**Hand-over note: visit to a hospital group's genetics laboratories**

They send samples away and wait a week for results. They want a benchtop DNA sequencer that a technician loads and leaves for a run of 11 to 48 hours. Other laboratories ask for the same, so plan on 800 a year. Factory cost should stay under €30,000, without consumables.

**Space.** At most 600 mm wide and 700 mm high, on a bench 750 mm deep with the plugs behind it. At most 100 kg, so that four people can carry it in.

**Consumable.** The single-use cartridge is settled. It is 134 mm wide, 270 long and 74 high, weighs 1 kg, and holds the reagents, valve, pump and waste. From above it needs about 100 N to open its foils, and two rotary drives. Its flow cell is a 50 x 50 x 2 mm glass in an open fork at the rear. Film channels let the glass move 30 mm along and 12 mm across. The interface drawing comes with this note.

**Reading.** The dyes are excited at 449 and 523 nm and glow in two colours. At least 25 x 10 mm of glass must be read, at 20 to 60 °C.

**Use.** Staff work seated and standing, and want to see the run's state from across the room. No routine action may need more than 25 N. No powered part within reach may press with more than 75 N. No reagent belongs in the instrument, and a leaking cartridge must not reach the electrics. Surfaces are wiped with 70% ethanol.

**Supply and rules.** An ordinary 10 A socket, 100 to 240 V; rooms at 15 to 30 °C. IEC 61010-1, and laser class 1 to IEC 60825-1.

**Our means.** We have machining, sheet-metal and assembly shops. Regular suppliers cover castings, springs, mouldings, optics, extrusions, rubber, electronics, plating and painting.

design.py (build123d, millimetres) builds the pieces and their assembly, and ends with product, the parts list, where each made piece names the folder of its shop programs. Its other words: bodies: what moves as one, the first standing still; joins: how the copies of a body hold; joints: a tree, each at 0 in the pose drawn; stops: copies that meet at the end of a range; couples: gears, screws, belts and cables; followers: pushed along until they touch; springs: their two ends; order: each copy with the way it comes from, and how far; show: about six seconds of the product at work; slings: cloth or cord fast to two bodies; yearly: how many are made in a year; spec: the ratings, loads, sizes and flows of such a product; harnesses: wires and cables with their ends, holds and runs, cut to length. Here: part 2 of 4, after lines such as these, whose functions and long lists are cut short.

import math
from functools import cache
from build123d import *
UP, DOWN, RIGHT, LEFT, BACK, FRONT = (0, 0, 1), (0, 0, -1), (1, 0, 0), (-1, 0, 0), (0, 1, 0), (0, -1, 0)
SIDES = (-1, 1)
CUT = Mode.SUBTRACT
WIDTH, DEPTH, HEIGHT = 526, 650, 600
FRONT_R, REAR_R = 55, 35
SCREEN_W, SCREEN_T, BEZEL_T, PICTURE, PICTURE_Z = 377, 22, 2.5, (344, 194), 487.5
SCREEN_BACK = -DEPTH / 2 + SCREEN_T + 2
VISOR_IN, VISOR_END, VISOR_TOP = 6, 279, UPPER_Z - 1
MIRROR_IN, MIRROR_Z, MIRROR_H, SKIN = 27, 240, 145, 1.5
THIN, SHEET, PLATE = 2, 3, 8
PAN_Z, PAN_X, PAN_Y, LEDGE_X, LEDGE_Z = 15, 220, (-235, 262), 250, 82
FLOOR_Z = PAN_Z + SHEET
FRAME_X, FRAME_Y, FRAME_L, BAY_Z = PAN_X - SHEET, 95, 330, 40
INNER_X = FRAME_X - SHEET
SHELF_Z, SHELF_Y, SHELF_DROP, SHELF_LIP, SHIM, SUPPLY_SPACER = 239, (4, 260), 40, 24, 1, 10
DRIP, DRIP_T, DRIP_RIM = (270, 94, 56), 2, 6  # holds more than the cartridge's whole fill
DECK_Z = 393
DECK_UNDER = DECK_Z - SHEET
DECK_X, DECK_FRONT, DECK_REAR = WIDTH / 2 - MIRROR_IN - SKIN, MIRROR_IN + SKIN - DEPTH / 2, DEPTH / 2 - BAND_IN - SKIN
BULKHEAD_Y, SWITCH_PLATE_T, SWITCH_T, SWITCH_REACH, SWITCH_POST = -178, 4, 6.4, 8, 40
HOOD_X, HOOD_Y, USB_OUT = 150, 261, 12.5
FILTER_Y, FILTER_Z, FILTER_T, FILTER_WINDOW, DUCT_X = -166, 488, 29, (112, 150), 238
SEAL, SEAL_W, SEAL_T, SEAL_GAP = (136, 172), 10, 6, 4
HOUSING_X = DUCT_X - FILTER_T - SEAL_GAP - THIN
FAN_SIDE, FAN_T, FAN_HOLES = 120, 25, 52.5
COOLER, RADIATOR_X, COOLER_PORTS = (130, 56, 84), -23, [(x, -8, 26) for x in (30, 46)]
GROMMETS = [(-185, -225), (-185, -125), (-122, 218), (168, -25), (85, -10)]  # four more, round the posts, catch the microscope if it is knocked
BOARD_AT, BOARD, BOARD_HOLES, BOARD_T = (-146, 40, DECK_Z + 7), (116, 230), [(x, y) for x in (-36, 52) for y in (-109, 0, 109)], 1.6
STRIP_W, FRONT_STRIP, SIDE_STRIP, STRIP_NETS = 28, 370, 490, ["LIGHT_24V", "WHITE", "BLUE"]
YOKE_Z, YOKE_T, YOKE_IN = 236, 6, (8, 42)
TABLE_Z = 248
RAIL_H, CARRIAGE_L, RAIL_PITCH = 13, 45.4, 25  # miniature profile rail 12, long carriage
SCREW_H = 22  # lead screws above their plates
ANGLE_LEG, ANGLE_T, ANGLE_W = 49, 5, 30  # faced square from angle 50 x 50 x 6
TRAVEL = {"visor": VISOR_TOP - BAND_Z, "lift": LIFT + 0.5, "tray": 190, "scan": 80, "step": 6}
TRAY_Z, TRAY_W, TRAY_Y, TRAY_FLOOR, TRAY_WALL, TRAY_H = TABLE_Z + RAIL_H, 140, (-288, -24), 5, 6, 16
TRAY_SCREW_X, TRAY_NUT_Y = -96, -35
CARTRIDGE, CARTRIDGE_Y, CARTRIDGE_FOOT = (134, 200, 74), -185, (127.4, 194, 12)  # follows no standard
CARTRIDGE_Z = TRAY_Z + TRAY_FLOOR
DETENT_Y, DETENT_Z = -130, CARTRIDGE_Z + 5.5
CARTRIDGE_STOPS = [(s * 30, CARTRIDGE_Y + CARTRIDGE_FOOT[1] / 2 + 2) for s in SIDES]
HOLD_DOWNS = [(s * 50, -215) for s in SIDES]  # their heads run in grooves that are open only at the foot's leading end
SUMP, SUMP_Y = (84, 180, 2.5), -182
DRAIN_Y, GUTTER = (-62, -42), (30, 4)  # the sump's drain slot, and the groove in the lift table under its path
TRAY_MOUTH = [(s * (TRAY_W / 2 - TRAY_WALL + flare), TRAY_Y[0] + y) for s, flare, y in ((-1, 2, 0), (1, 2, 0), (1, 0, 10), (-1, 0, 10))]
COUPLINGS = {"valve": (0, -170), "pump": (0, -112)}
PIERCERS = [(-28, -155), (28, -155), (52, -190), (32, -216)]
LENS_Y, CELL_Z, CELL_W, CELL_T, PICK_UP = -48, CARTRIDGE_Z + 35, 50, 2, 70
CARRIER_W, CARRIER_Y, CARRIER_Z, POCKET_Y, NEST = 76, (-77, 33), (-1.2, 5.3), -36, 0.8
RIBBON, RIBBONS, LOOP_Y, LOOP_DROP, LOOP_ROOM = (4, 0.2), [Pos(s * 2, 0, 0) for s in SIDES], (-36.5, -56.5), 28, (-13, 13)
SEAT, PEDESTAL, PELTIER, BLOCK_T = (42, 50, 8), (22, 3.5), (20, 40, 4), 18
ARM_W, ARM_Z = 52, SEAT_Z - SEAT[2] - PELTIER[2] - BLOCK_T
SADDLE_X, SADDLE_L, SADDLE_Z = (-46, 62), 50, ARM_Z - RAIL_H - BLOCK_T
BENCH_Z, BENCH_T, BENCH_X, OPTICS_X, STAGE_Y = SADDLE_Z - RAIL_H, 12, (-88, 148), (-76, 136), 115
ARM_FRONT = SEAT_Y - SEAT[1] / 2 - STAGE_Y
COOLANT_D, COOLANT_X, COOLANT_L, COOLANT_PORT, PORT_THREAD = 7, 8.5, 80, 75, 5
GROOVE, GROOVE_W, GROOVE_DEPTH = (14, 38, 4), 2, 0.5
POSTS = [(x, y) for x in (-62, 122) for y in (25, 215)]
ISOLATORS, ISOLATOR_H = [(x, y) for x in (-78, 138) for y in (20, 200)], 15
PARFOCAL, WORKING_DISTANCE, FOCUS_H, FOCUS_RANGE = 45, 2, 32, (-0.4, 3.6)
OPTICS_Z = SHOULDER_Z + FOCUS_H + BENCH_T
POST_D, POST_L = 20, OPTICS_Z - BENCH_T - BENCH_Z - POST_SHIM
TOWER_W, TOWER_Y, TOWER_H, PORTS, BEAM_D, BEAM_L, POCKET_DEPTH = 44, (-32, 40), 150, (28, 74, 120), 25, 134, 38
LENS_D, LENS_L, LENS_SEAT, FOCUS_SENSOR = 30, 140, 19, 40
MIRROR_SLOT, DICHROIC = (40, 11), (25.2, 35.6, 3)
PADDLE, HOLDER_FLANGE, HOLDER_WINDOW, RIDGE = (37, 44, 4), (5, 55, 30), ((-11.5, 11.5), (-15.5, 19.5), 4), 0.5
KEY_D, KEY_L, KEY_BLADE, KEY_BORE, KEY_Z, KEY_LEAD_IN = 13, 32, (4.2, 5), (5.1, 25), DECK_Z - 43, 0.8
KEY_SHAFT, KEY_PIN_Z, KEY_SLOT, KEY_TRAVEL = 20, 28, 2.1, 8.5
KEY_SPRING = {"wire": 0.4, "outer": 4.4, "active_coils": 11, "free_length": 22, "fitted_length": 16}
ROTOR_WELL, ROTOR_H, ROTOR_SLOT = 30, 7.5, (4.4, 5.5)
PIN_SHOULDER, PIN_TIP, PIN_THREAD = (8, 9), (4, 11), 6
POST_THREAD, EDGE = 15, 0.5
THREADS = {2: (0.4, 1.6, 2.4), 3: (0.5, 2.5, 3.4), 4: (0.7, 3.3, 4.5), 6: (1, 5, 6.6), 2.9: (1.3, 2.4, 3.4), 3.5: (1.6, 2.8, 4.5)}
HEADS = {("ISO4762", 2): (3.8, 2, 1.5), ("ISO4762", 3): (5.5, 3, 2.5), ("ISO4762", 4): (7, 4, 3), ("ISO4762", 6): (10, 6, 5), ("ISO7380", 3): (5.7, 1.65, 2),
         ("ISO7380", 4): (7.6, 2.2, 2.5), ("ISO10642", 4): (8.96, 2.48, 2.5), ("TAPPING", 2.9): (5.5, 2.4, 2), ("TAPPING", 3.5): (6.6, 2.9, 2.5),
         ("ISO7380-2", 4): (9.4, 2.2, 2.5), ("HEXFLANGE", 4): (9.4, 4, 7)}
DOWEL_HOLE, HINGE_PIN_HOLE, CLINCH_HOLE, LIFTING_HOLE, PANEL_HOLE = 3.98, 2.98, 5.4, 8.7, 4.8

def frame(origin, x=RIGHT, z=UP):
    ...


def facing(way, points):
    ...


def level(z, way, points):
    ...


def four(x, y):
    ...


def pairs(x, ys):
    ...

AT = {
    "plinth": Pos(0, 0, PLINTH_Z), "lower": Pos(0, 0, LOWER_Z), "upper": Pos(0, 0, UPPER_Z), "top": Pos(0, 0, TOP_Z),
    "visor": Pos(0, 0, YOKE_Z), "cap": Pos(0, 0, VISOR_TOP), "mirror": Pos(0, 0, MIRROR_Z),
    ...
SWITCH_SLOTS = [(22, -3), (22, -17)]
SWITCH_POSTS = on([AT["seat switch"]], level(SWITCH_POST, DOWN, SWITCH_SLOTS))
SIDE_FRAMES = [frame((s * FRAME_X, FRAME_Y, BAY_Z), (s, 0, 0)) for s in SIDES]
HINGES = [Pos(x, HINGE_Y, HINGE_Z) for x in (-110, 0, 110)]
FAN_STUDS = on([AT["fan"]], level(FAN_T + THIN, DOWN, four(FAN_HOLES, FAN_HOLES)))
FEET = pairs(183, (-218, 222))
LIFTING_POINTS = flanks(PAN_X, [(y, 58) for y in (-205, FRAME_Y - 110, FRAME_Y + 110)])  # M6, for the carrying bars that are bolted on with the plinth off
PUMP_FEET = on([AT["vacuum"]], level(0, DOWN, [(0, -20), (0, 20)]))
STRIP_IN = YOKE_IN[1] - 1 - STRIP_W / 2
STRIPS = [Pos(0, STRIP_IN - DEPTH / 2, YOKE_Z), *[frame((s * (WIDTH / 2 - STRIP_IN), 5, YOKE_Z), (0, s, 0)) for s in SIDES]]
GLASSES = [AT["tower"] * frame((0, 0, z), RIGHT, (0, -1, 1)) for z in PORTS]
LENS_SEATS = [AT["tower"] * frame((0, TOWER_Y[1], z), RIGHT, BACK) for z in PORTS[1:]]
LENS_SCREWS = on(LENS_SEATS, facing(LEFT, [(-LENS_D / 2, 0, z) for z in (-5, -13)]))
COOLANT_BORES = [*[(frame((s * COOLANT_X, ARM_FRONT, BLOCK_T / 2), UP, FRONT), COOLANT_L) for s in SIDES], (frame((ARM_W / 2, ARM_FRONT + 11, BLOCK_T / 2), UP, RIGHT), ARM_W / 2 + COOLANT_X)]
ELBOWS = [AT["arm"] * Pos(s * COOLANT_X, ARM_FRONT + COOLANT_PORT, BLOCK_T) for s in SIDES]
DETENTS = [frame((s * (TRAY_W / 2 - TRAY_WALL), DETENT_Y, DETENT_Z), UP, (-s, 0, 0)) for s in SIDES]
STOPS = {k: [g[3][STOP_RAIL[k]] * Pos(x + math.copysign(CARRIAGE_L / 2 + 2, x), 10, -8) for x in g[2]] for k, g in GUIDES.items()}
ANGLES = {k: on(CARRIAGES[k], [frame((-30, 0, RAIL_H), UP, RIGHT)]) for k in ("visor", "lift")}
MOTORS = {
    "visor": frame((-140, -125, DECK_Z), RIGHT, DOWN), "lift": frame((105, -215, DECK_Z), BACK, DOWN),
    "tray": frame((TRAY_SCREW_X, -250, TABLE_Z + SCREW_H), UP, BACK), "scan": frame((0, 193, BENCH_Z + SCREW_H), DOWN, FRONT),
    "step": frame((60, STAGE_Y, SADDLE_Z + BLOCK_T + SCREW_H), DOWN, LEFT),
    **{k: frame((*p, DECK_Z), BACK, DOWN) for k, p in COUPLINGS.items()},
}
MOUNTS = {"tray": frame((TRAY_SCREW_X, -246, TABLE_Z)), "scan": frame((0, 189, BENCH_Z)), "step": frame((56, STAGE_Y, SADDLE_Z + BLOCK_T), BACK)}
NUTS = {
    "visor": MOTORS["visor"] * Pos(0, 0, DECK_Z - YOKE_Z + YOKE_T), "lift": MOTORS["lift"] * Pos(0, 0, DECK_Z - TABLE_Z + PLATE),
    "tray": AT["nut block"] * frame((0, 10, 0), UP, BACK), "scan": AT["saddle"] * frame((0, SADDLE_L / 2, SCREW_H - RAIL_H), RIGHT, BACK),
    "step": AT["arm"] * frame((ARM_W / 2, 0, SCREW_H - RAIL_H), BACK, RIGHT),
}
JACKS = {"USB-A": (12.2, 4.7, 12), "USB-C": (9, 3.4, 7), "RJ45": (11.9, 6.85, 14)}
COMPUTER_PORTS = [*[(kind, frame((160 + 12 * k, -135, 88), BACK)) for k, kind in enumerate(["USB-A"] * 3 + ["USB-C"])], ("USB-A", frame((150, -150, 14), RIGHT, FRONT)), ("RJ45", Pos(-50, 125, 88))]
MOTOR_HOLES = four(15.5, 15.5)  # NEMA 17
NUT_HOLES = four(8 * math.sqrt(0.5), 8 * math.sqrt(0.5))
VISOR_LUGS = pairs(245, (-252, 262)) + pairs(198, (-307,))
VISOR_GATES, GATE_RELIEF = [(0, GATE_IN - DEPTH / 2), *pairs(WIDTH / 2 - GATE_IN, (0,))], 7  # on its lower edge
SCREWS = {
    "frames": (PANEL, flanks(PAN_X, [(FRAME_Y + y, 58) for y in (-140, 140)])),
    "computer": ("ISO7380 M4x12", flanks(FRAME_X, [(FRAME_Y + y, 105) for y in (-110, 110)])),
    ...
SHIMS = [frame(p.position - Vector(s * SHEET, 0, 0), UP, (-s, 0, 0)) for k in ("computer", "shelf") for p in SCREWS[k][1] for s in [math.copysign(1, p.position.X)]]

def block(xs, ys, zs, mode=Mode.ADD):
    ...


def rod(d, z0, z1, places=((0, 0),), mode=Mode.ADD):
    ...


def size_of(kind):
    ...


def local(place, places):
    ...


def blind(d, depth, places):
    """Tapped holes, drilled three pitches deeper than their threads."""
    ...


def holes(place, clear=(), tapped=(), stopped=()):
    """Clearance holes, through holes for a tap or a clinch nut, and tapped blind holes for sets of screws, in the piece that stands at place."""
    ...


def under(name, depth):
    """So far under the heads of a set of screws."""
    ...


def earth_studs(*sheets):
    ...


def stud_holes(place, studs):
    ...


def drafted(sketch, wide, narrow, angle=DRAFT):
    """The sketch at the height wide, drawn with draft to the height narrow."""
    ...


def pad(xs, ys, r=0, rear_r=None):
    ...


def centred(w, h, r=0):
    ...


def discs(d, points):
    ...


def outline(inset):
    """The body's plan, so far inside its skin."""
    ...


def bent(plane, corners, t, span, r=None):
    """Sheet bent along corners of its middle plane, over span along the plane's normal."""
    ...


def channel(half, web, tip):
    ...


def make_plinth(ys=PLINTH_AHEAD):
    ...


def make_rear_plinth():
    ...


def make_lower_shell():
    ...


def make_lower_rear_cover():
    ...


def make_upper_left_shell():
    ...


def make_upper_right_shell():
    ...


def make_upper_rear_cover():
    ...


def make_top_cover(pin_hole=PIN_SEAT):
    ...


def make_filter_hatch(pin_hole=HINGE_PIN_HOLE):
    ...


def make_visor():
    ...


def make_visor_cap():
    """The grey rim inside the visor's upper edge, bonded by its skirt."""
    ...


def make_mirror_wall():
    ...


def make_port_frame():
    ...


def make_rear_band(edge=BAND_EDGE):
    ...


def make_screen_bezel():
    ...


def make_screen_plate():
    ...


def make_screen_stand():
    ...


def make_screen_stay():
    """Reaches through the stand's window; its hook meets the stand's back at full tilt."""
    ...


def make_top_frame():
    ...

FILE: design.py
def make_base_pan():
    x, z = PAN_X - SHEET / 2, LEDGE_Z - PAN_Z - SHEET / 2
    with BuildPart() as p:
        add(bent(Plane.XZ, [(-LEDGE_X, z), *channel(x, SHEET / 2, z), (LEDGE_X, z)], SHEET, (-PAN_Y[1], -PAN_Y[0])))
        block((-HOOD_X - 22, HOOD_X + 22), (PAN_Y[1], HOOD_Y + 25), (0, SHEET))
        block((-HOOD_X, HOOD_X), (HOOD_Y - 11, DEPTH), (0, SHEET), CUT)
        add(bent(Plane.YZ, [(HOOD_Y - 12, 1.5), (HOOD_Y - 2.5, 1.5), (HOOD_Y - 2.5, BAY_Z - PAN_Z - 1)], SHEET, (3 - HOOD_X, HOOD_X - 3)))  # shuts the gap under the computer
        rod(9, 0, SHEET, FEET, CUT)
        rod(LIFTING_HOLE, 0, -SHEET, local(AT["pan"], LIFTING_POINTS), CUT)
        with Locations(*local(AT["pan"], [AT["sockets"]])):
            for xs in ((-42, -23), (1, 59)):
                block(xs, (-9, 9), (0, SHEET), CUT)
        holes(AT["pan"], ["frames", "sockets", "bulkhead", "lower shell", "lower rear"], ["plinth", "hood"])
    return p.part


def make_exhaust_hood():
    """Leads the computer's warm air to the rear vents; its cheeks follow the plinth and the cover's flange."""
    with BuildPart() as p:
        add(bent(Plane.XZ, [(-HOOD_X - 20, 1), *channel(HOOD_X - 1, 109, 1), (HOOD_X + 20, 1)], THIN, (-57, 0)))
        with BuildSketch(Plane.YZ):
            Polygon((29, 0), (57, 0), (57, 69), (20, 69), (20, 62), (50, 62), (35, 34), (29, 12), align=None)
        extrude(amount=WIDTH, both=True, mode=CUT)
        holes(AT["hood"], ["hood"])
    return p.part


def make_side_frame():
    top = DECK_UNDER - BAY_Z - SHEET / 2
    with BuildPart() as p:
        add(bent(Plane.XZ, [(-28, -1.5), (-1.5, -1.5), (-1.5, top), (-28, top)], SHEET, (-FRAME_L / 2, FRAME_L / 2)))
        with BuildSketch(Plane.YZ):
            add(pad((-85, 85), (215, 315), 15))  # service window
        extrude(amount=-SHEET, mode=CUT)
        rod(LIFTING_HOLE, -SHEET, -2 * SHEET, local(SIDE_FRAMES[1], LIFTING_POINTS), CUT)
        holes(SIDE_FRAMES[1], ["computer", "shelf"], ["frames", "deck"])
    return p.part


def make_shelf():
    """Its front and rear flanges are the beams that carry the microscope."""
    front, rear, lip = SHELF_Y[0] + SHEET / 2, SHELF_Y[1] - SHEET / 2, SHEET / 2 - SHELF_DROP
    with BuildPart() as p:
        add(bent(Plane.XZ, channel(INNER_X - SHIM - SHEET / 2, -SHEET / 2, -28), SHEET, (10 - SHELF_Y[1], -10 - SHELF_Y[0])))
        add(bent(Plane.YZ, [(SHELF_Y[0] + SHELF_LIP, lip), (front, lip), (front, -1.5), (rear, -1.5), (rear, 28)], SHEET, (-203, 203)))
        stud_holes(AT["shelf"], earth_studs("Shelf-1"))
        rod(PANEL_HOLE, 0, -SHEET, ISOLATORS, CUT)
        holes(AT["shelf"], ["supply", "vacuum", "cooler"], ["shelf", "drip"])
    return p.part


def drip_bowl(inset):
    w, length, depth = DRIP
    with BuildPart() as p:
        add(drafted(centred(w - 2 * inset, length - 2 * inset, 14 - inset), 0, inset - depth, 5))
        fillet(p.edges().group_by(Axis.Z)[0], 6 - inset)
    return p.part


def make_drip_pan():
    """Catches what runs off the tray and the table behind the bulkhead, over the computer's front."""
    w, length, _ = DRIP
    with BuildPart() as p:
        add(drip_bowl(0))
        extrude(pad((-w / 2 - DRIP_RIM, w / 2 + DRIP_RIM), (-length / 2 - DRIP_RIM, length / 2 + SHELF_LIP - 2)), -DRIP_T)
        add(drip_bowl(DRIP_T), mode=CUT)
        holes(AT["drip"], ["drip"])
    return p.part


def make_hinge_keeper():
    with BuildPart() as p:
        extrude(centred(24, 10, 2), -SHEET)
        holes(AT["keeper"], ["keeper"])
    return p.part


def make_deck():
    front, rear = DECK_FRONT + SHEET / 2, DECK_REAR - SHEET / 2
    motors = [k for k in MOTORS if k not in MOUNTS]
    with BuildPart() as p:
        add(bent(Plane.XZ, channel(DECK_X - SHEET / 2, -SHEET / 2, -30), SHEET, (-275, 265)))
        add(bent(Plane.YZ, [(front, -30), (front, -1.5), (rear, -1.5), (rear, -58)], SHEET, (-205, 205)))
        rod(22.2, 0, SHEET, local(AT["deck"], [MOTORS[k] for k in motors]), CUT)
        rod(30, 0, -SHEET, POSTS + GROMMETS, CUT)
        rod(4.2, 0, -20, local(AT["deck"], SCREWS["board"][1]), CUT)
        extrude(pad((-42, 42), (LENS_Y - 26, LENS_Y + 26), 6), -SHEET, mode=CUT)
        with BuildSketch():  # filtered air goes down through the imaging bay
            with Locations((98, -138)), GridLocations(12, 1, 9, 1):
                SlotOverall(32, 7, rotation=90)
        extrude(amount=-SHEET, mode=CUT)
        holes(AT["deck"], ["deck", "deck front", "piercers", "reader", *(k + " motor" for k in motors)], ["housing", "mirror", "band", "screen stand", "upper shells", "upper rear"])
    return p.part


def make_filter_housing():
    x = DUCT_X - HOUSING_X - THIN / 2
    with BuildPart() as p:
        add(bent(Plane.XY, [(x, -92), (x, -73), (1, -73), (1, 73), (x, 73), (x, 92)], THIN, (8, 188)))
        add(bent(Plane.XZ, [(-40, 1), (1, 1), (1, 20)], THIN, (-60, 60)))
        block((x - 6, x + 1), (-92, -72), (142, 188), CUT)  # room for the push latch
        with BuildSketch(Plane(local(AT["housing"], [AT["fan"]])[0])):  # finger guard
            for u in range(-50, 51, 10):
                with Locations((u, 0)):
                    SlotOverall(2 * math.sqrt(57**2 - u**2), 8, rotation=90)
        extrude(amount=FAN_T + THIN, mode=CUT)
        stud_holes(AT["housing"], FAN_STUDS)
        holes(AT["housing"], ["housing", "duct"])
    return p.part


def make_intake_duct():
    """Its back bears the filter, and its rim stands just clear of the shell round the grille."""
    with BuildPart() as p:
        add(bent(Plane.XZ, [(-114.5, 15), (-114.5, 1.5), (116.5, 1.5), (116.5, 17)], SHEET, (-95, 81)))
        add(bent(Plane.YZ, [(-88.5, 17), (-88.5, 1.5), (102.5, 1.5), (102.5, 19)], SHEET, (-109.5, 109.5)))
        extrude(centred(*FILTER_WINDOW, 3), SHEET, mode=CUT)
        holes(AT["duct"], tapped=["duct", "latch"])
    return p.part


def make_duct_seal():
    """The filter's frame squeezes it by a third, all round the fan's opening."""
    with BuildPart() as p:
        extrude(centred(*SEAL, 3), SEAL_T)
        extrude(centred(*(size - 2 * SEAL_W for size in SEAL), 3), SEAL_T, mode=CUT)
    return p.part


def make_switch_plate():
    """Its slots set a switch's overtravel."""
    with BuildPart() as p:
        with BuildSketch():
            add(pad((-11, 29), (-26, 5.5), 2))
            with Locations(*SWITCH_SLOTS):
                SlotOverall(8.5, THREADS[4][2], rotation=90, mode=CUT)
        extrude(amount=-SWITCH_PLATE_T)
        holes(AT["switch"], tapped=["switch"])
    return p.part


def dowel_holes(place, *guides):
    rod(DOWEL_HOLE, -5, 8, local(place, [s for k in guides for s in STOPS[k]]), CUT)


def nut_bore(place, name):
    rod(10.4, 0, -60, local(place, [NUTS[name]]), CUT)


def make_bulkhead():
    sill, top = TABLE_Z - PLATE - FLOOR_Z, DECK_UNDER - FLOOR_Z
    with BuildPart() as p:
        with BuildSketch(Plane.XZ):
            add(pad((-205, 205), (0, top), 3))
            add(pad((-126, 126), (sill, top + 20), 4), mode=CUT)
            add(pad((-110, 110), (25, sill - 40), 15), mode=CUT)  # air to the computer
            add(pad((180, 220), (-10, 45), 5), mode=CUT)
        extrude(amount=-PLATE)
        dowel_holes(AT["bulkhead"], "visor", "lift")
        holes(AT["bulkhead"], tapped=["visor rails", "lift rails", "switch plate"], stopped=["bulkhead", "deck front"])
    return p.part


def make_visor_yoke():
    with BuildPart() as p:
        with BuildSketch():
            add(outline(YOKE_IN[0]))
            add(pad((YOKE_IN[1] - WIDTH / 2, WIDTH / 2 - YOKE_IN[1]), (YOKE_IN[1] - DEPTH / 2, -156), 13), mode=CUT)
            add(pad((YOKE_IN[1] - WIDTH / 2, WIDTH / 2 - YOKE_IN[1]), (-100, DEPTH), 13), mode=CUT)
            add(pad((-WIDTH, WIDTH), (VISOR_END, DEPTH)), mode=CUT)
            add(pad((-166, -150), (BULKHEAD_Y + PLATE + 1.5, -150), 2))  # presses the door switch
            add(pad((-230, -188), (-290, -250), 5))  # takes the cable tie
            add(discs(GATE_RELIEF, VISOR_GATES), mode=CUT)  # room for the stubs of the visor's gates
        extrude(amount=-YOKE_T)
        nut_bore(AT["visor"], "visor")
        holes(AT["visor"], tapped=["visor", "visor nut", "visor angles"])
    return p.part


def make_lift_table():
    with BuildPart() as p:
        with BuildSketch():
            add(pad((-120, 120), (-290, -13), 4))
            add(pad((-161, 161), (-244, -192), 4))
            add(pad((-120, -74), (-30, 2), 4))
            add(pad((-30, 30), (-70, -20), 10), mode=CUT)  # drains to the drip pan
        extrude(amount=-PLATE)
        extrude(pad((-GUTTER[0] / 2, GUTTER[0] / 2), (DRAIN_Y[0] - TRAVEL["tray"] - 15, -60), 5), -GUTTER[1], mode=CUT)  # leads leaks back from the open tray
        nut_bore(AT["table"], "lift")
        dowel_holes(AT["table"], "tray")
        rod(4, 0, -PLATE, local(AT["table"], SWITCH_POSTS), CUT)
        holes(AT["table"], ["tray mount"], ["tray rails", "lift nut", "lift angles"])
    return p.part


def make_bench():
    with BuildPart() as p:
        with BuildSketch():
            add(pad(BENCH_X, (8, 232), 8))
            add(pad((6, 34), (1, 20), 4))  # carries the front stop pin
        extrude(amount=-BENCH_T)
        dowel_holes(AT["bench"], "scan")
        rod(9, 0, 30, local(AT["bench"], SCREWS["step mount"][1]), CUT)  # for the key
        holes(AT["bench"], ["bench", "post feet", "scan mount"], stopped=["scan rails"])
    return p.part


def make_optical_plate():
    with BuildPart() as p:
        extrude(pad(OPTICS_X, (-82, 232), 8), -BENCH_T)
        rod(BEAM_D, 0, -BENCH_T, [(0, LENS_Y)], CUT)
        holes(AT["optics"], ["post heads", "tower", "focus"], ["sensor", "laser"])
    return p.part


# Machined pieces

def tray_section(wall=TRAY_WALL):
    half = TRAY_W / 2
    with BuildSketch() as s:
        add(pad((-half, half), (0, TRAY_H), 4, 1))
        add(pad((wall - half, half - wall), (TRAY_FLOOR, 2 * TRAY_H), wall - TRAY_WALL), mode=CUT)
    return s.sketch


def make_tray():
    with BuildPart() as p:
        with BuildSketch(Plane.XZ.offset(-TRAY_Y[1])):
            add(tray_section())
        extrude(amount=TRAY_Y[1] - TRAY_Y[0])
        with BuildSketch(Plane.XY.offset(TRAY_FLOOR)):  # lead-in for the cartridge's foot
            Polygon(*TRAY_MOUTH, align=None)
        extrude(amount=TRAY_H, mode=CUT)
        extrude(Pos(0, SUMP_Y, TRAY_FLOOR) * centred(*SUMP[:2], 10), -SUMP[2], mode=CUT)  # gathers leaks
        extrude(Pos(0, 0, TRAY_FLOOR) * pad((-12, 12), (SUMP_Y, DRAIN_Y[1] + 4), 5), -SUMP[2], mode=CUT)  # leads them to the drain
        extrude(Pos(0, 0, TRAY_FLOOR) * pad((-8, 8), DRAIN_Y, 5), -TRAY_FLOOR, mode=CUT)
        rod(4, 0, TRAY_FLOOR, HOLD_DOWNS, CUT)
        rod(4, 0, -TRAY_WALL, local(AT["tray"], DETENTS), CUT)
        rod(DOWEL_HOLE, 0, TRAY_FLOOR, CARTRIDGE_STOPS, CUT)
        holes(AT["tray"], ["tray carriages", "nut block"])
    return p.part


def make_carriage_angle():
    with BuildPart() as p:
        for x, z in ((ANGLE_LEG, ANGLE_T), (ANGLE_T, ANGLE_LEG)):
            block((0, x), (-ANGLE_W / 2, ANGLE_W / 2), (0, z))
        holes(ANGLES["lift"][0], ["lift carriages", "lift angles"])
    return p.part


def make_motor_mount():
    with BuildPart() as p:
        block((-22, 22), (-PLATE / 2, PLATE / 2), (0, 45))
        rod(22.5, 0, PLATE, local(MOUNTS["tray"], [MOTORS["tray"]]), CUT)
        holes(MOUNTS["tray"], ["tray motor"], stopped=["tray mount"])
    return p.part


def make_screw_steady():
    with BuildPart() as p:
        block((-15, 15), (-5, 5), (0, 32))
        rod(8.3, -5, 5, facing(BACK, [(0, 0, SCREW_H)]), CUT)
        holes(AT["steady"], stopped=["tray mount"])
    return p.part


def make_nut_block():
    with BuildPart() as p:
        block((-12, -TRAY_W / 2 - TRAY_SCREW_X), (-10, 10), (-12.5, 12.5))
        nut_bore(AT["nut block"], "tray")
        holes(AT["nut block"], stopped=["tray nut", "nut block"])
    return p.part


def make_saddle():
    with BuildPart() as p:
        block(SADDLE_X, (-SADDLE_L / 2, SADDLE_L / 2), (0, BLOCK_T))
        nut_bore(AT["saddle"], "scan")
        rod(6.2, 0, BLOCK_T, local(AT["saddle"], SCREWS["scan carriages"][1]), CUT)
        rod(DOWEL_HOLE, -10, 8, local(AT["saddle"], STOPS["step"]), CUT)
        holes(AT["saddle"], ["scan carriages", "step mount"], stopped=["step rails", "scan nut", "read heads"])
    return p.part


def make_chuck_arm():
    """Carries the chuck into the cartridge's fork; coolant in its bores takes the Peltier module's heat off the stage"""
    with BuildPart() as p:
        block((-ARM_W / 2, ARM_W / 2), (ARM_FRONT, 20), (0, BLOCK_T))
        for mouth, depth in COOLANT_BORES:
            rod(COOLANT_D, 0, -depth, [mouth], CUT)
        blind(6, PORT_THREAD, local(AT["arm"], ELBOWS))
        nut_bore(AT["arm"], "step")
        rod(6.2, 0, BLOCK_T, local(AT["arm"], SCREWS["step carriages"][1]), CUT)
        holes(AT["arm"], ["step carriages"], stopped=["seat", "step nut"])
    return p.part


def make_flow_cell_chuck():
    """Its lapped pedestal reaches up between the carrier's ledges, and a ring groove holds the glass down by vacuum"""
    w, length, t = SEAT
    with BuildPart() as p:
        extrude(centred(w, length), t - PEDESTAL[1])
        extrude(centred(PEDESTAL[0], length), t)
        with BuildSketch(Plane.XY.offset(t)):
            for grow, mode in ((GROOVE_W, Mode.ADD), (-GROOVE_W, CUT)):
                RectangleRounded(GROOVE[0] + grow, GROOVE[1] + grow, GROOVE[2] + grow / 2, mode=mode)
        extrude(amount=-GROOVE_DEPTH, mode=CUT)
        rod(1.5, t, t - 4, [(0, GROOVE[1] / 2)], CUT)
        rod(3, 0, -5, local(AT["seat"], [AT["barb"]]), CUT)
        rod(THREADS[3][1], 0, -11, local(AT["seat"], [AT["barb"], AT["thermistor"]]), CUT)
        rod(7.5, 0, t, local(AT["seat"], under("seat", 1)), CUT)
        holes(AT["seat"], ["seat"])
    return p.part


def tower_slots():
    """Both ends of the slots in the tower's side that take the mirrors on their holders."""
    middle = (DICHROIC[2] + PADDLE[2]) / 2
    return [[(glass * Pos(TOWER_W / 2, s * MIRROR_SLOT[0] / 2, middle)).position for s in SIDES] for glass in local(AT["tower"], GLASSES)]


def make_filter_tower():
    half = TOWER_W / 2
    with BuildPart() as p:
        block((-half, half), TOWER_Y, (0, TOWER_H))
        with BuildSketch(Plane.YZ.offset(half)):
            for a, b in tower_slots():
                SlotCenterPoint(tuple((a + b) / 2)[1:], tuple(b)[1:], MIRROR_SLOT[1])
        extrude(amount=-POCKET_DEPTH, mode=CUT)
        with BuildSketch(Plane.XZ):
            Polygon((0, 0), (BEAM_D / 2, 0), (BEAM_D / 2, BEAM_L), (0, BEAM_L + 0.3 * BEAM_D), align=None)
        revolve(mode=CUT)
        rod(BEAM_D, 0, TOWER_Y[1], facing(BACK, [(0, 0, z) for z in PORTS]), CUT)
        rod(LENS_D, 0, -LENS_SEAT, local(AT["tower"], LENS_SEATS), CUT)
        rod(4, -1, half, local(AT["tower"], LENS_SCREWS), CUT)
        holes(AT["tower"], stopped=["tower", "holders"])
    return p.part


def make_mirror_holder():
    """A mirror is bonded by its back to the paddle with silicone. Two screws rock the flange on its ridge, and it turns in their play"""
    (reach, width, t), (flange_t, length, across), face = PADDLE, HOLDER_FLANGE, TOWER_W / 2
    zs, middle = (DICHROIC[2], DICHROIC[2] + t), DICHROIC[2] + t / 2
    with BuildPart() as p:
        block((face - reach, face), (-width / 2, width / 2), zs)
        block((face, face + RIDGE), (-length / 2, length / 2), zs)
        block((face + RIDGE, face + RIDGE + flange_t), (-length / 2, length / 2), (middle - across / 2, middle + across / 2))
        extrude(pad(*HOLDER_WINDOW), zs[1], mode=CUT)
        holes(GLASSES[0], ["holders"])
    return p.part


def make_post():
    with BuildPart() as p:
        rod(POST_D, 0, POST_L)
        chamfer(p.edges().filter_by(GeomType.CIRCLE), EDGE)
        blind(6, POST_THREAD, facing(DOWN, [(0, 0, 0)]) + facing(UP, [(0, 0, POST_L)]))
    return p.part


def make_piercing_pin():
    """Presses one of the cartridge's piercers through its foil"""
    with BuildPart() as p:
        rod(PIN_SHOULDER[0], 0, PIN_SHOULDER[1])
        rod(PIN_TIP[0], 0, PIN_SHOULDER[1] + PIN_TIP[1])
        chamfer(p.edges().sort_by(Axis.Z)[-1], 2 * EDGE)
        blind(3, PIN_THREAD, facing(DOWN, [(0, 0, 0)]))
    return p.part


def make_drive_key():
    """Its blade turns the cartridge's valve or pump. It slides up the shaft against a spring, and drops into the slot as it turns"""
    with BuildPart() as p:
        rod(KEY_D, 0, KEY_L)
        for s in SIDES:
            block((s * KEY_BLADE[0] / 2, s * KEY_D), (-KEY_D, KEY_D), (0, KEY_BLADE[1]), CUT)
        chamfer(p.edges().filter_by(Axis.Y).group_by(Axis.Z)[0], KEY_LEAD_IN)
        rod(KEY_BORE[0], KEY_L, KEY_L - KEY_BORE[1], mode=CUT)
        with BuildSketch(Plane.YZ):
            SlotCenterPoint((0, KEY_PIN_Z - KEY_TRAVEL / 2), (0, KEY_PIN_Z), KEY_SLOT)
        extrude(amount=KEY_D, both=True, mode=CUT)
    return p.part


def make_key_spring():
    return make_round(KEY_SPRING["outer"], KEY_SPRING["fitted_length"], KEY_SPRING["outer"] - 2 * KEY_SPRING["wire"])


def make_control_board():
    with BuildPart() as p:
        extrude(centred(*BOARD), BOARD_T)
        rod(3.2, 0, BOARD_T, BOARD_HOLES, CUT)
    return p.part


def make_front_light_strip():
    """Follows the visor round both front corners"""
    with BuildPart() as p:
        with BuildSketch(Plane(STRIPS[0].inverse() * AT["visor"])):
            add(outline(STRIP_IN - STRIP_W / 2))
            add(outline(STRIP_IN + STRIP_W / 2), mode=CUT)
            add(pad((-WIDTH, WIDTH), (FRONT_R + 7 - DEPTH / 2, DEPTH)), mode=CUT)
            with Locations(*VISOR_LUGS):
                RectangleRounded(20, 20, 2, mode=CUT)
        extrude(amount=BOARD_T)
    return p.part


def make_side_light_strip():
    return make_slab(SIDE_STRIP, STRIP_W, BOARD_T)


# Bought parts

@cache
def make_screw(kind):
    standard, (d, length) = kind.split()[0], size_of(kind)
    head, height, key = HEADS[standard, d]
    top = {"ISO10642": 0, "HEXFLANGE": 1}.get(standard, height)
    crown = {**dict.fromkeys(("ISO4762", "HEXFLANGE"), [(d / 2, 0), (head / 2, 0), (head / 2, top)]), "ISO10642": [(d / 2, -height), (head / 2, 0)]}
    with BuildPart() as p:
        with BuildSketch(Plane.XZ):
            Polygon((0, -length), (d / 2, -length), *crown.get(standard, [(d / 2, 0), (head / 2, 0), (head / 2, top / 4), (key * 0.7, top)]), (0, top), align=None)
        revolve()
        with BuildSketch(Plane.XY.offset(top)):
            RegularPolygon(key / 2, 6, major_radius=False)
        extrude(amount=height - top) if standard == "HEXFLANGE" else extrude(amount=-height / 2, mode=CUT)
    return p.part


def make_round(d, length, bore=0):
    with BuildPart() as p:
        rod(d, 0, length)
        if bore:
            rod(bore, 0, length, mode=CUT)
    return p.part


def make_hex_nut(d, flats, height):
    with BuildPart() as p:
        with BuildSketch():
            RegularPolygon(flats / 2, 6, major_radius=False)
            Circle(d / 2, mode=CUT)
        extrude(amount=height)
    return p.part


def make_clinch_nut(d=4, body=7.9, height=2, shank=CLINCH_HOLE):
    with BuildPart() as p:
        rod(body, 0, height)
        rod(shank, -0.9, 0)
        rod(d, -0.9, height, mode=CUT)
    return p.part


def make_shim():
    with BuildPart() as p:
        with BuildSketch():
            RectangleRounded(16, 16, 1)
            SlotCenterPoint((-8, 0), (0, 0), THREADS[4][2], mode=CUT)
        extrude(amount=SHIM)
    return p.part


def make_shoulder_screw():
    with BuildPart() as p:
        for d, z0, z1 in ((4, -8, -2), (3, -2, 0), (5, 0, 6), (9, 6, 10)):
            rod(d, z0, z1)
        with BuildSketch(Plane.XY.offset(10)):
            RegularPolygon(1.25, 6, major_radius=False)
        extrude(amount=-2, mode=CUT)
    return p.part


def make_switch_post():
    with BuildPart() as p:
        add(make_hex_nut(4, 7, SWITCH_POST))
        rod(4, -8, SWITCH_POST - 10)
    return p.part


def make_grooved_pin(d):
    with BuildPart() as p:
        rod(d, 0, 16)
        with PolarLocations(d / 2, 3):
            Box(d / 5, d / 5, 16, rotation=(0, 0, 45), mode=CUT)
    return p.part


def make_foot():
    with BuildPart() as p:
        Cone(13, 15, PAN_Z, align=(Align.CENTER, Align.CENTER, Align.MAX))
        rod(8, 0, 20)
    return p.part


def rail_bar(length, play=0.0):
    w, waist = 6 + play, 5 + play
    side = [(w, -play), (w, 3.6), (waist, 4.6), (waist, 5.4), (w, 6.4), (w, 8 + play)]
    with BuildPart() as p:
        with BuildSketch(Plane.YZ):
            Polygon(*side, *[(-y, z) for y, z in side[::-1]], align=None)
        extrude(amount=length / 2, both=True)
    return p.part


@cache
def make_rail(length):
    with BuildPart() as p:
        add(rail_bar(length))
        with Locations((0, 0, 8)), GridLocations(RAIL_PITCH, 1, length // RAIL_PITCH + 1, 1):
            CounterBoreHole(1.75, 3, 4.5)
    return p.part


def make_carriage():
    with BuildPart() as p:
        block((-16.2, 16.2), (-13.5, 13.5), (3, RAIL_H))
        block((-CARRIAGE_L / 2, CARRIAGE_L / 2), (-13, 13), (3, RAIL_H - 0.5))
        add(rail_bar(CARRIAGE_L, 0.05), mode=CUT)
        rod(3, RAIL_H, RAIL_H - 3.5, four(10, 10), CUT)
    return p.part


@cache
def make_motor(length, shaft=8, socket=16):
    with BuildPart() as p:
        extrude(centred(42.3, 42.3), -length)
        chamfer(p.edges().filter_by(Axis.Z), 4.5)
        rod(22, 0, 2)
        rod(shaft + 0.1, 2, -7, mode=CUT)
        rod(3, 0, -4.5, MOTOR_HOLES, CUT)
        block((-socket / 2, socket / 2), (-22, -15), (2.9 - length, 7.9 - length), CUT)
    return p.part


def make_motor_shaft(length, d=8, cross_hole=None):
    with BuildPart() as p:
        rod(d, -6.8, length)
        if cross_hole:
            rod(2, -d, d, facing(RIGHT, [(0, 0, cross_hole)]), CUT)
    return p.part


def make_lead_nut(length):
    with BuildPart() as p:
        rod(22, 0, 3.5)
        rod(10.2, -length, 5)
        rod(8.1, -length, 5, mode=CUT)
        rod(3.5, 0, 3.5, NUT_HOLES, CUT)
    return p.part


def make_plunger_body():
    with BuildPart() as p:
        rod(4, 0, -9)
        rod(2.56, 0, -4, mode=CUT)
        block((-0.3, 0.3), (-2, 2), (-9, -8.3), CUT)
    return p.part


def make_plunger_ball():
    with BuildPart() as p:
        with Locations((0, 0, -0.45)):
            Sphere(1.25)
    return p.part


def make_switch():
    with BuildPart() as p:
        block((-9.9, 9.9), (-2.9, 7.3), (0, SWITCH_T))
        rod(2.35, 0, SWITCH_T, pairs(4.75, (0,)), CUT)
        rod(2.1, 4.9, 7.3, facing(BACK, [(-2.5, 0, 3.2)]), CUT)
        for x in (-8, 0.8, 8):
            block((x - 0.25, x + 0.25), (-9.3, -2.9), (1.6, 4.8))
    return p.part


def make_switch_plunger():
    with BuildPart() as p:
        rod(2, 5.2, SWITCH_REACH, facing(BACK, [(-2.5, 0, 3.2)]))
    return p.part


def make_latch_barrel():
    axis = facing(LEFT, [(0, 0, 6.5)])
    with BuildPart() as p:
        with BuildSketch():
            add(pad((-30, -6), (-17, 17), 4))
            with Locations((-18, -12), (-18, 12)):
                SlotOverall(7, 4, mode=CUT)
        extrude(amount=2.5)
        block((-54, 0), (-6.5, 6.5), (0, 6.5))
        rod(13, 0, 54, axis)
        rod(6.7, 0, 52, axis, CUT)
    return p.part


def make_hinge_leaf(knuckle, reach):
    """A leaf of the friction hinge, folded square: the pin lies along x, the leaf goes the way of reach."""
    with BuildPart() as p:
        with Locations(frame((0, 0, 0), reach, DOWN if reach == BACK else BACK)):
            block((5.8, 20), (-20, 20), (-5.5, -0.5))
            block((0, 6), knuckle, (-5.5, -0.5))
            rod(11, *knuckle, facing(BACK, [(0, 0, 0)]))
            with Locations((12.5, -12.5, -0.5), (12.5, 12.5, -0.5)):
                CounterSinkHole(2.15, 4.48, 5, 90)
        rod(5 if reach == BACK else 5.04, -19.5, 19.5, facing(RIGHT, [(0, 0, 0)]), Mode.ADD if reach == BACK else CUT)
    return p.part


def make_display():
    with BuildPart() as p:
        extrude(centred(*PICTURE), 2.5)
        block((-176, 176), (-108, 104), (2.5, 13))
        jack("USB-C", Pos(0, 0, 13))
    return p.part


def make_fan_frame():
    with BuildPart() as p:
        with BuildSketch(Plane.XY, Plane.XY.offset(FAN_T - 4)):
            RectangleRounded(FAN_SIDE, FAN_SIDE, 6)
        extrude(amount=4)
        rod(FAN_SIDE - 0.4, 0, FAN_T)
        rod(FAN_SIDE - 4.4, 0, FAN_T, mode=CUT)
        rod(42, 0, 3.4)
        with PolarLocations(0, 4):
            block((0, FAN_SIDE / 2 - 1), (-2, 2), (0, 3.4))
        rod(4.3, 0, FAN_T, four(FAN_HOLES, FAN_HOLES), CUT)
    return p.part


def make_fan_rotor():
    with BuildPart() as p:
        rod(42, 3.8, FAN_T - 0.5)
        with Locations((0, 0, 14.2)), PolarLocations(35.8, 7):
            Box(37, 21.6, 1.6, rotation=(40, 0, 0))
    return p.part


def make_cooler():
    w, depth, h = COOLER
    with BuildPart() as p:
        block((-w / 2, w / 2), (0, depth), (-h / 2, h / 2))
        with Locations((RADIATOR_X, 0, 6), (RADIATOR_X, depth, 6)), GridLocations(8, 1, 10, 1):
            Box(5, 6, 62, mode=CUT)
        rod(3, 0, 8, facing(BACK, COOLER_PORTS))
        rod(4, -SHEET, -10, local(AT["cooler"], SCREWS["cooler"][1]), CUT)
    return p.part


def make_hose_elbow():
    outlet = facing(BACK, [(0, 0, 8)])
    with BuildPart() as p:
        add(make_hex_nut(6, 8, 12))
        rod(6, -4, 12)
        rod(3, 0, 10, outlet)
        rod(3, -4, 10, mode=CUT)
        rod(2, 0, 10, outlet, CUT)
    return p.part


def make_air_filter():  # stands on the deck and lifts out by its tab, without a push latch of its own
    half, (w, h), z = FILTER_T / 2, FILTER_WINDOW, FILTER_Z - DECK_Z
    with BuildPart() as p:
        block((-half, half), (-71.5, 71.5), (0, 182))
        chamfer(p.edges().filter_by(Axis.Z) + p.edges().group_by(Axis.Z)[0], 3)
        for s in SIDES:
            block((s * (half - 3), s * half), (-w / 2, w / 2), (z - h / 2, z + h / 2), CUT)
        block((-11, 11), (-1.5, 1.5), (182, 196))
        rod(7, -11, 11, facing(RIGHT, [(0, 0, 196)]))
    return p.part


def barbs(x, half):
    """Snaps that spring out behind a panel of the skin's thickness."""
    for s in SIDES:
        points = [(s * (x - 0.5), -half, -SKIN - 0.1), (s * (x + 0.6), -half, -SKIN - 0.1), (s * (x - 0.5), -half, -SKIN - 6)]
        add(Solid.extrude(Face(Wire.make_polygon(points)), (0, 2 * half, 0)))

def make_inlet():
    pins = [(-7, -15.5), (7, -15.5), (0, -11.5)]  # IEC 60320 C14
    with BuildPart() as p:
        extrude(centred(31, 51.5, 2), 3)
        extrude(centred(27.1, 47.1, 2.3), -24)
        with BuildSketch(Plane.XY.offset(3)):
            Polygon((-12.3, -21.8), (12.3, -21.8), (12.3, -10.2), (7.3, -5.2), (-7.3, -5.2), (-12.3, -10.2), align=None)
        extrude(amount=-16.5, mode=CUT)
        with Locations(*pins):
            block((-1, 1), (-2, 2), (-14, 1.5))
        with Locations(pins[2], *pairs(4, (17.5,))):
            block((-0.4, 0.4), (-2.4, 2.4), (-24, -32))
        block((-9.6, 9.6), (7.5, 20.5), (-6, 3), CUT)
        barbs(13.75, 4)
    return p.part


def make_rocker():
    with BuildPart() as p:
        with BuildSketch(Plane.XZ):
            Polygon((-8.2, -3), (8.2, -3), (8.8, 3.2), (0, 1.8), (-8.8, 3.2), align=None)
        extrude(amount=6.3, both=True)
    return p.part


def make_button_body():
    with BuildPart() as p:
        extrude(centred(10, 44, 3), 1.5)
        extrude(centred(6.8, 39.8), -12)
        block((-3, 3), (-19, 19), (-3, 1.5), CUT)
        barbs(3.5, 6)
    return p.part


def make_button_cap():
    with BuildPart() as p:
        extrude(Pos(0, 0, -1) * centred(5.8, 37.8, 2), 6)
    return p.part


def make_supply():
    with BuildPart() as p:
        block((-112.5, 95.5), (-62, 62), (0, 41))
        block((95.5, 112.5), (-59, 27), (0, 28))
        rod(4, 0, 4, four(75, 25), CUT)
        rod(60, 40, 41, [(-74, 0)], CUT)
        with Locations((26, 0, 41)), GridLocations(12, 1, 10, 1):
            Box(5, 100, 4, mode=CUT)
    return p.part


def jack(kind, place):
    w, h, depth = JACKS[kind]
    with Locations(place):
        block((-w / 2, w / 2), (-h / 2, h / 2), (-depth, 0), CUT)


def make_computer():
    with BuildPart() as p:
        block((7 - INNER_X, INNER_X - 7), (-150, 150), (0, 88))  # 2U
        chamfer(p.edges().filter_by(Axis.Y).group_by(Axis.Z)[0], 2)
        block((SHIM - INNER_X, INNER_X - SHIM), (-145, 145), (55, 75))
        with Locations((0, -150, 44), (0, 150, 44)), GridLocations(40, 1, 7, 1):
            Box(28, 4, 64, mode=CUT)
        for port in COMPUTER_PORTS:
            jack(*port)
        block((-178, -162), (150, 152), (56, 64))  # XT60
        rod(4, -SHEET, -14, local(AT["computer"], SCREWS["computer"][1]), CUT)
    return p.part


def make_network_coupler():
    with BuildPart() as p:
        extrude(centred(18, 23, 1), 2)
        extrude(centred(14.6, 19), -32)
        jack("RJ45", Pos(0, 0, 2))
        jack("RJ45", frame((0, -9.5, -23), RIGHT, FRONT))
        barbs(7.5, 4)
    return p.part


def make_tag_reader():
    with BuildPart() as p:
        extrude(centred(40, 24, 2), 6)
        rod(3, 0, 4, pairs(14, (0,)), CUT)
    return p.part


def make_read_head():
    with BuildPart() as p:
        block((-12, 12), (-6, 18), (0, 8))
        rod(THREADS[3][2], 0, 8, pairs(8, (0,)), CUT)
    return p.part


def make_socket_module():
    with BuildPart() as p:
        block((-56, 62), (-11, 11), (-20, 0))
        for xs in ((-41, -24), (2, 58)):
            block(xs, (-8, 8), (0, USB_OUT))
        with Locations((-32.5, -4), (-32.5, 4), (14, 0), (36, 0)):
            block((-6.1, 6.1), (-2.35, 2.35), (USB_OUT - 9, USB_OUT), CUT)  # USB-A
        rod(3, 0, -6, [(-50, 0), (-13, 0)], CUT)
    return p.part


def make_receiver():
    with BuildPart() as p:
        block((-6, 6), (-2.37, 2.37), (-8.5, 0))
        extrude(centred(16, 8, 2), 20)
    return p.part


def make_vacuum_pump():
    with BuildPart() as p:
        block((-15, 15), (-28, 28), (0, 34))
        rod(27, 28, 60, facing(FRONT, [(0, 0, 17)]))
        rod(3, 34, 42, [(0, 15)])
        rod(4, 0, -11, local(AT["vacuum"], PUMP_FEET), CUT)
    return p.part


def make_hose_barb():
    with BuildPart() as p:
        add(make_hex_nut(1.5, 5, 2.5))
        rod(3, -3.5, 8)
        rod(1.5, -3.5, 8, mode=CUT)
    return p.part


def make_isolator():
    with BuildPart() as p:
        rod(15, 0, ISOLATOR_H)
        rod(4, 0, -10)
        rod(4, ISOLATOR_H - 4, ISOLATOR_H, mode=CUT)
    return p.part


def make_slab(w, length, t):
    with BuildPart() as p:
        extrude(centred(w, length), t)
    return p.part


def make_objective():
    with BuildPart() as p:
        rod(30, 0, WORKING_DISTANCE - PARFOCAL)
        chamfer(p.edges().sort_by(Axis.Z)[0], 8)
        rod(25, 0, 4.5)  # M25 x 0.75
        rod(16, 4.5, -2, mode=CUT)
    return p.part


def make_focus_body():
    with BuildPart() as p:
        block((-35, 35), (-18, 18), (2, FOCUS_H))
        rod(31.1, 2, FOCUS_H, mode=CUT)
        rod(4, FOCUS_H, FOCUS_H - 10, pairs(29, (0,)), CUT)
    return p.part


def make_focus_sleeve():
    with BuildPart() as p:
        add(make_round(31, FOCUS_H - FOCUS_RANGE[1] - 0.5, 20))
        rod(25, 0, 6, mode=CUT)  # M25 x 0.75 nosepiece
    return p.part


def make_tube_lens():
    with BuildPart() as p:
        rod(LENS_D - 0.04, 0, LENS_L)
        rod(25.4, LENS_L, LENS_L + 4)  # C-mount male
        rod(BEAM_D, 0, 3, mode=CUT)
        rod(20, LENS_L, LENS_L + 4, mode=CUT)
    return p.part


def make_camera():
    with BuildPart() as p:
        extrude(centred(38, 38, 4), 45)
        rod(25.4, 0, 17.526, mode=CUT)  # C-mount female, down to the sensor
        jack("USB-C", Pos(6, 0, 45))
        block((-15, -9), (-2.2, 2.2), (41, 45), CUT)  # trigger
    return p.part


def make_focus_sensor():
    """Picks off the 820 nm light that the glass sends back, and tells from where it falls how far the glass is out of focus."""
    axis = facing(BACK, [(0, 0, PORTS[0])])
    with BuildPart() as p:
        block((-34, 34), (6, FOCUS_SENSOR - 6), (0, 4))
        block((-20, 20), (1, FOCUS_SENSOR), (0, 48))
        rod(BEAM_D - 0.4, -5, 1, axis)
        rod(18, -5, FOCUS_SENSOR, axis, CUT)
        holes(AT["sensor"], ["sensor"])
    return p.part


def make_laser():
    with BuildPart() as p:
        block((-48, 48), (55, 145), (0, 4))
        block((-35, 35), (12, 190), (0, 50))
        with Locations((0, 101, 50)), GridLocations(8, 1, 8, 1):
            Box(5, 178, 20, mode=CUT)
        rod(17.6, -5, 12, facing(BACK, [(0, 0, PORTS[0])]))
        block((-35, -29), (28, 48), (17, 23), CUT)
        holes(AT["laser"], ["laser"])
    return p.part


def make_grommet():
    with BuildPart() as p:
        rod(30, 0, -SHEET)
        rod(35, 0, 2, [(0, 0, 0), (0, 0, -SHEET - 2)])
        rod(25, -6, 3, mode=CUT)
    return p.part


def make_tie_mount():
    with BuildPart() as p:
        extrude(centred(13, 13, 1), 1)
        block((-3.5, 3.5), (-2.5, 2.5), (1, 3.5))
        block((-2, 2), (-3, 3), (1, 2.5), CUT)
    return p.part


def make_cartridge():
    (w, length, h), (foot_w, foot_l, foot_h) = CARTRIDGE, CARTRIDGE_FOOT
    end, slot = length / 2, CELL_Z - CARTRIDGE_Z
    shift = lambda points: [(x, y - CARTRIDGE_Y) for x, y in points]
    with BuildPart() as p:
        extrude(Pos(0, 0, foot_h) * centred(w, length, 10), h - foot_h)
        fillet(p.edges().group_by(Axis.Z)[-1], 2)
        extrude(centred(foot_w, foot_l, 8), foot_h)
        extrude(Pos(0, 0, slot - 8) * pad((-58, 58), (end - 20, end + 70), 12), 18)
        extrude(Pos(0, 0, slot - 8) * pad((-28, 28), (end, end + 80), 4), 18, mode=CUT)
        block((-CARRIER_W / 2 - 0.2, CARRIER_W / 2 + 0.2), (end - 40, end + 70), (slot + CARRIER_Z[0], slot + CARRIER_Z[1] + 0.3), CUT)
        block(LOOP_ROOM, (end - 31, end), (0, slot), CUT)  # the ribbons hang and swing here
        for x, y in shift(HOLD_DOWNS):
            for half, zs in ((3.2, (0, 6)), (5.2, (5.6, 10.5))):
                block((x - half, x + half), (y - 6, end), zs, CUT)
        rod(18.2, h, h - ROTOR_WELL, shift(COUPLINGS.values()), CUT)
        with Locations(*level(h, UP, shift(PIERCERS))):
            CounterSinkHole(2.5, 4, 12, 90)
        rod(12, h, h - 40, [(50, end - 16)], CUT)  # sample well
        with Locations(*[(s * foot_w / 2, DETENT_Y - CARTRIDGE_Y, foot_h / 2) for s in SIDES]):
            Box(1.5, 1.5, foot_h, rotation=(0, 0, 45), mode=CUT)
    return p.part


def make_cartridge_rotor():
    w, depth = ROTOR_SLOT
    with BuildPart() as p:
        rod(18, 0, ROTOR_H)
        block((-7, 7), (-w / 2, w / 2), (ROTOR_H - depth, ROTOR_H), CUT)
        chamfer(p.edges().filter_by(GeomType.LINE).group_by(Axis.Z)[-1], KEY_LEAD_IN)
    return p.part


def make_cell_carrier():
    """The glass rests in a nest on two ledges, under two lips; above the nest it has room for the stage's travel."""
    low, high = CARRIER_Z
    ys, room = (POCKET_Y, CARRIER_Y[1]), CELL_W / 2 + TRAVEL["step"] + 0.5
    with BuildPart() as p:
        extrude(Pos(0, 0, low) * pad((-CARRIER_W / 2, CARRIER_W / 2), CARRIER_Y, 8, 2), high - low)
        for half, zs in ((18, (low, high)), (room, (NEST, high - 1.2)), (22, (NEST, high))):
            block((-half, half), ys, zs, CUT)
        extrude(centred(CELL_W + 0.4, CELL_W + 0.4), NEST, mode=CUT)
        block(LOOP_ROOM, (LOOP_Y[1] - 7, POCKET_Y), CARRIER_Z, CUT)
        add(copies(make_cell_ribbon(), RIBBONS), mode=CUT)
    return p.part


def make_cell_ribbon():
    """A film channel to the glass or from it, bonded to the glass and to a port of the carrier; its loop opens and twists as the glass moves."""
    (w, t), (near, far) = RIBBON, LOOP_Y
    z = CELL_T + t / 2
    return bent(Plane.YZ, [(4 - CELL_W / 2, z), (near, z), (near, -LOOP_DROP), (far, -LOOP_DROP), (far, z), (far - 10, z)], t, (-w / 2, w / 2), 6)


# Cable tie mounts: what each is stuck on, where, which way it faces and which way the cable runs
TIES = {
    **{k: ("Deck-1", (x, y, DECK_Z), UP, along) for k, x, y, along in (
        ("t1", -100, -95, (1, -1, 0)), ("t2", -72, -140, FRONT), ("t3", 0, -218, RIGHT), ("t4", 105, -168, RIGHT), ("t5", -185, -90, FRONT), ("t6", -185, -180, FRONT),
        ("t7", 90, -105, (1, 1, 0)), ("t8", 168, 60, FRONT), ("t9", -115, 178, BACK), ("t10", 20, -8, LEFT))},
    **{k: ("Deck-1", (x, y, DECK_UNDER), DOWN, along) for k, x, y, along in (
        ("u1", -115, 170, FRONT), ("u2", -50, 58, RIGHT), ("u3", 0, 100, BACK), ("u4", 95, 105, BACK), ("u5", 165, 110, BACK), ("u6", -40, 185, BACK), ("u7", 150, 255, RIGHT),
        ("u8", 35, 255, RIGHT), ("u9", 92, -55, FRONT))},
    "b1": ("Bulkhead-1", (-190, BULKHEAD_Y, 335), FRONT, DOWN), "b2": ("Bulkhead-1", (-172, BULKHEAD_Y, 170), FRONT, RIGHT),
    "b3": ("Bulkhead-1", (-156, BULKHEAD_Y + PLATE, 320), BACK, DOWN), "b4": ("Bulkhead-1", (-195, BULKHEAD_Y, 235), FRONT, DOWN),
    "f1": ("Side frame-2", (INNER_X, -25, 270), LEFT, DOWN), "o1": ("Optical plate-1", (-62, 150, OPTICS_Z), UP, BACK),
    "m1": ("Tray motor-1", (TRAY_SCREW_X, -260, TABLE_Z + SCREW_H + 21.15), UP, FRONT), "m2": ("Visor yoke-1", (-196, -268, YOKE_Z), UP, LEFT),
    "m3": ("Chuck arm-1", (0, STAGE_Y, ARM_Z + BLOCK_T), UP, FRONT), "m4": ("Step motor-1", (76, STAGE_Y - 10, SADDLE_Z + BLOCK_T + SCREW_H + 21.15), UP, FRONT),
    "m5": ("Lift table-1", (100, -62, TABLE_Z), UP, FRONT),
}
SCREW_WORDS = {"ISO4762": "Cap", "ISO7380": "Button", "ISO7380-2": "Flange", "HEXFLANGE": "Hexagon flange", "ISO10642": "Countersunk", "TAPPING": "Tapping"}
SCREW_KINDS = {kind: f"{SCREW_WORDS[kind.split()[0]]} screw {kind.split()[1]}" for kind, _ in SCREWS.values()}


def copies(piece, places):
    return [place * piece for place in places]


def screws(kind):
    return copies(make_screw(kind), [p for k, places in SCREWS.values() if k == kind for p in places])


def every(table):
    return [place for places in table.values() for place in places]


if __name__ == "__main__":
    assembly = Compound(children=[
        AT["pan"] * make_base_pan(),  # Base pan-1
        AT["plinth"] * make_plinth(),  # Plinth-1
        AT["plinth"] * make_rear_plinth(),  # Rear plinth-1
        AT["lower"] * make_lower_shell(),  # Lower shell-1
        AT["lower"] * make_lower_rear_cover(),  # Lower rear cover-1
        AT["upper"] * make_upper_left_shell(),  # Upper left shell-1
        AT["upper"] * make_upper_right_shell(),  # Upper right shell-1
        AT["upper"] * make_upper_rear_cover(),  # Upper rear cover-1
        AT["top"] * make_top_cover(),  # Top cover-1
        AT["top"] * make_filter_hatch(),  # Filter hatch-1
        AT["keeper"] * make_hinge_keeper(),  # Hinge keeper-1
        AT["visor"] * make_visor(),  # Visor-1
        AT["cap"] * make_visor_cap(),  # Visor cap-1
        AT["visor"] * make_visor_yoke(),  # Visor yoke-1
        AT["mirror"] * make_mirror_wall(),  # Mirror wall-1
        AT["port"] * make_port_frame(),  # Port frame-1
        AT["mirror"] * make_rear_band(),  # Rear band-1
        AT["screen"] * make_screen_bezel(),  # Screen bezel-1
        AT["screen"] * make_display(),  # Touch display-1
        AT["screen plate"] * make_screen_plate(),  # Screen plate-1
        AT["screen stand"] * make_screen_stand(),  # Screen stand-1
        *copies(make_hinge_leaf((-20, 4.8), BACK), HINGES),  # Hinge fixed leaf
        *copies(make_hinge_leaf((-20, -5), DOWN), HINGES),  # Hinge moving leaf
        *copies(make_round(10, -3), facing(FRONT, [(s * 150, SCREEN_BACK, 374) for s in SIDES])),  # Screen bumper
        AT["stay"] * make_screen_stay(),  # Screen stay-1
        AT["top frame"] * make_top_frame(),  # Top frame-1
        *copies(make_side_frame(), SIDE_FRAMES),  # Side frame
        AT["shelf"] * make_shelf(),  # Shelf-1
        *copies(make_shim(), SHIMS),  # Shim
        AT["drip"] * make_drip_pan(),  # Drip pan-1
        AT["deck"] * make_deck(),  # Deck-1
        AT["bulkhead"] * make_bulkhead(),  # Bulkhead-1
        *copies(make_foot(), level(PAN_Z, UP, FEET)),  # Foot
        *copies(make_hex_nut(8, 13, 6.8), level(FLOOR_Z, UP, FEET)),  # Foot nut
        AT["table"] * make_lift_table(),  # Lift table-1
        AT["tray"] * make_tray(),  # Tray-1
        AT["nut block"] * make_nut_block(),  # Nut block-1
        AT["steady"] * make_screw_steady(),  # Screw steady-1
        *copies(make_carriage_angle(), every(ANGLES)),  # Carriage angle
        *copies(make_motor_mount(), MOUNTS.values()),  # Motor mount
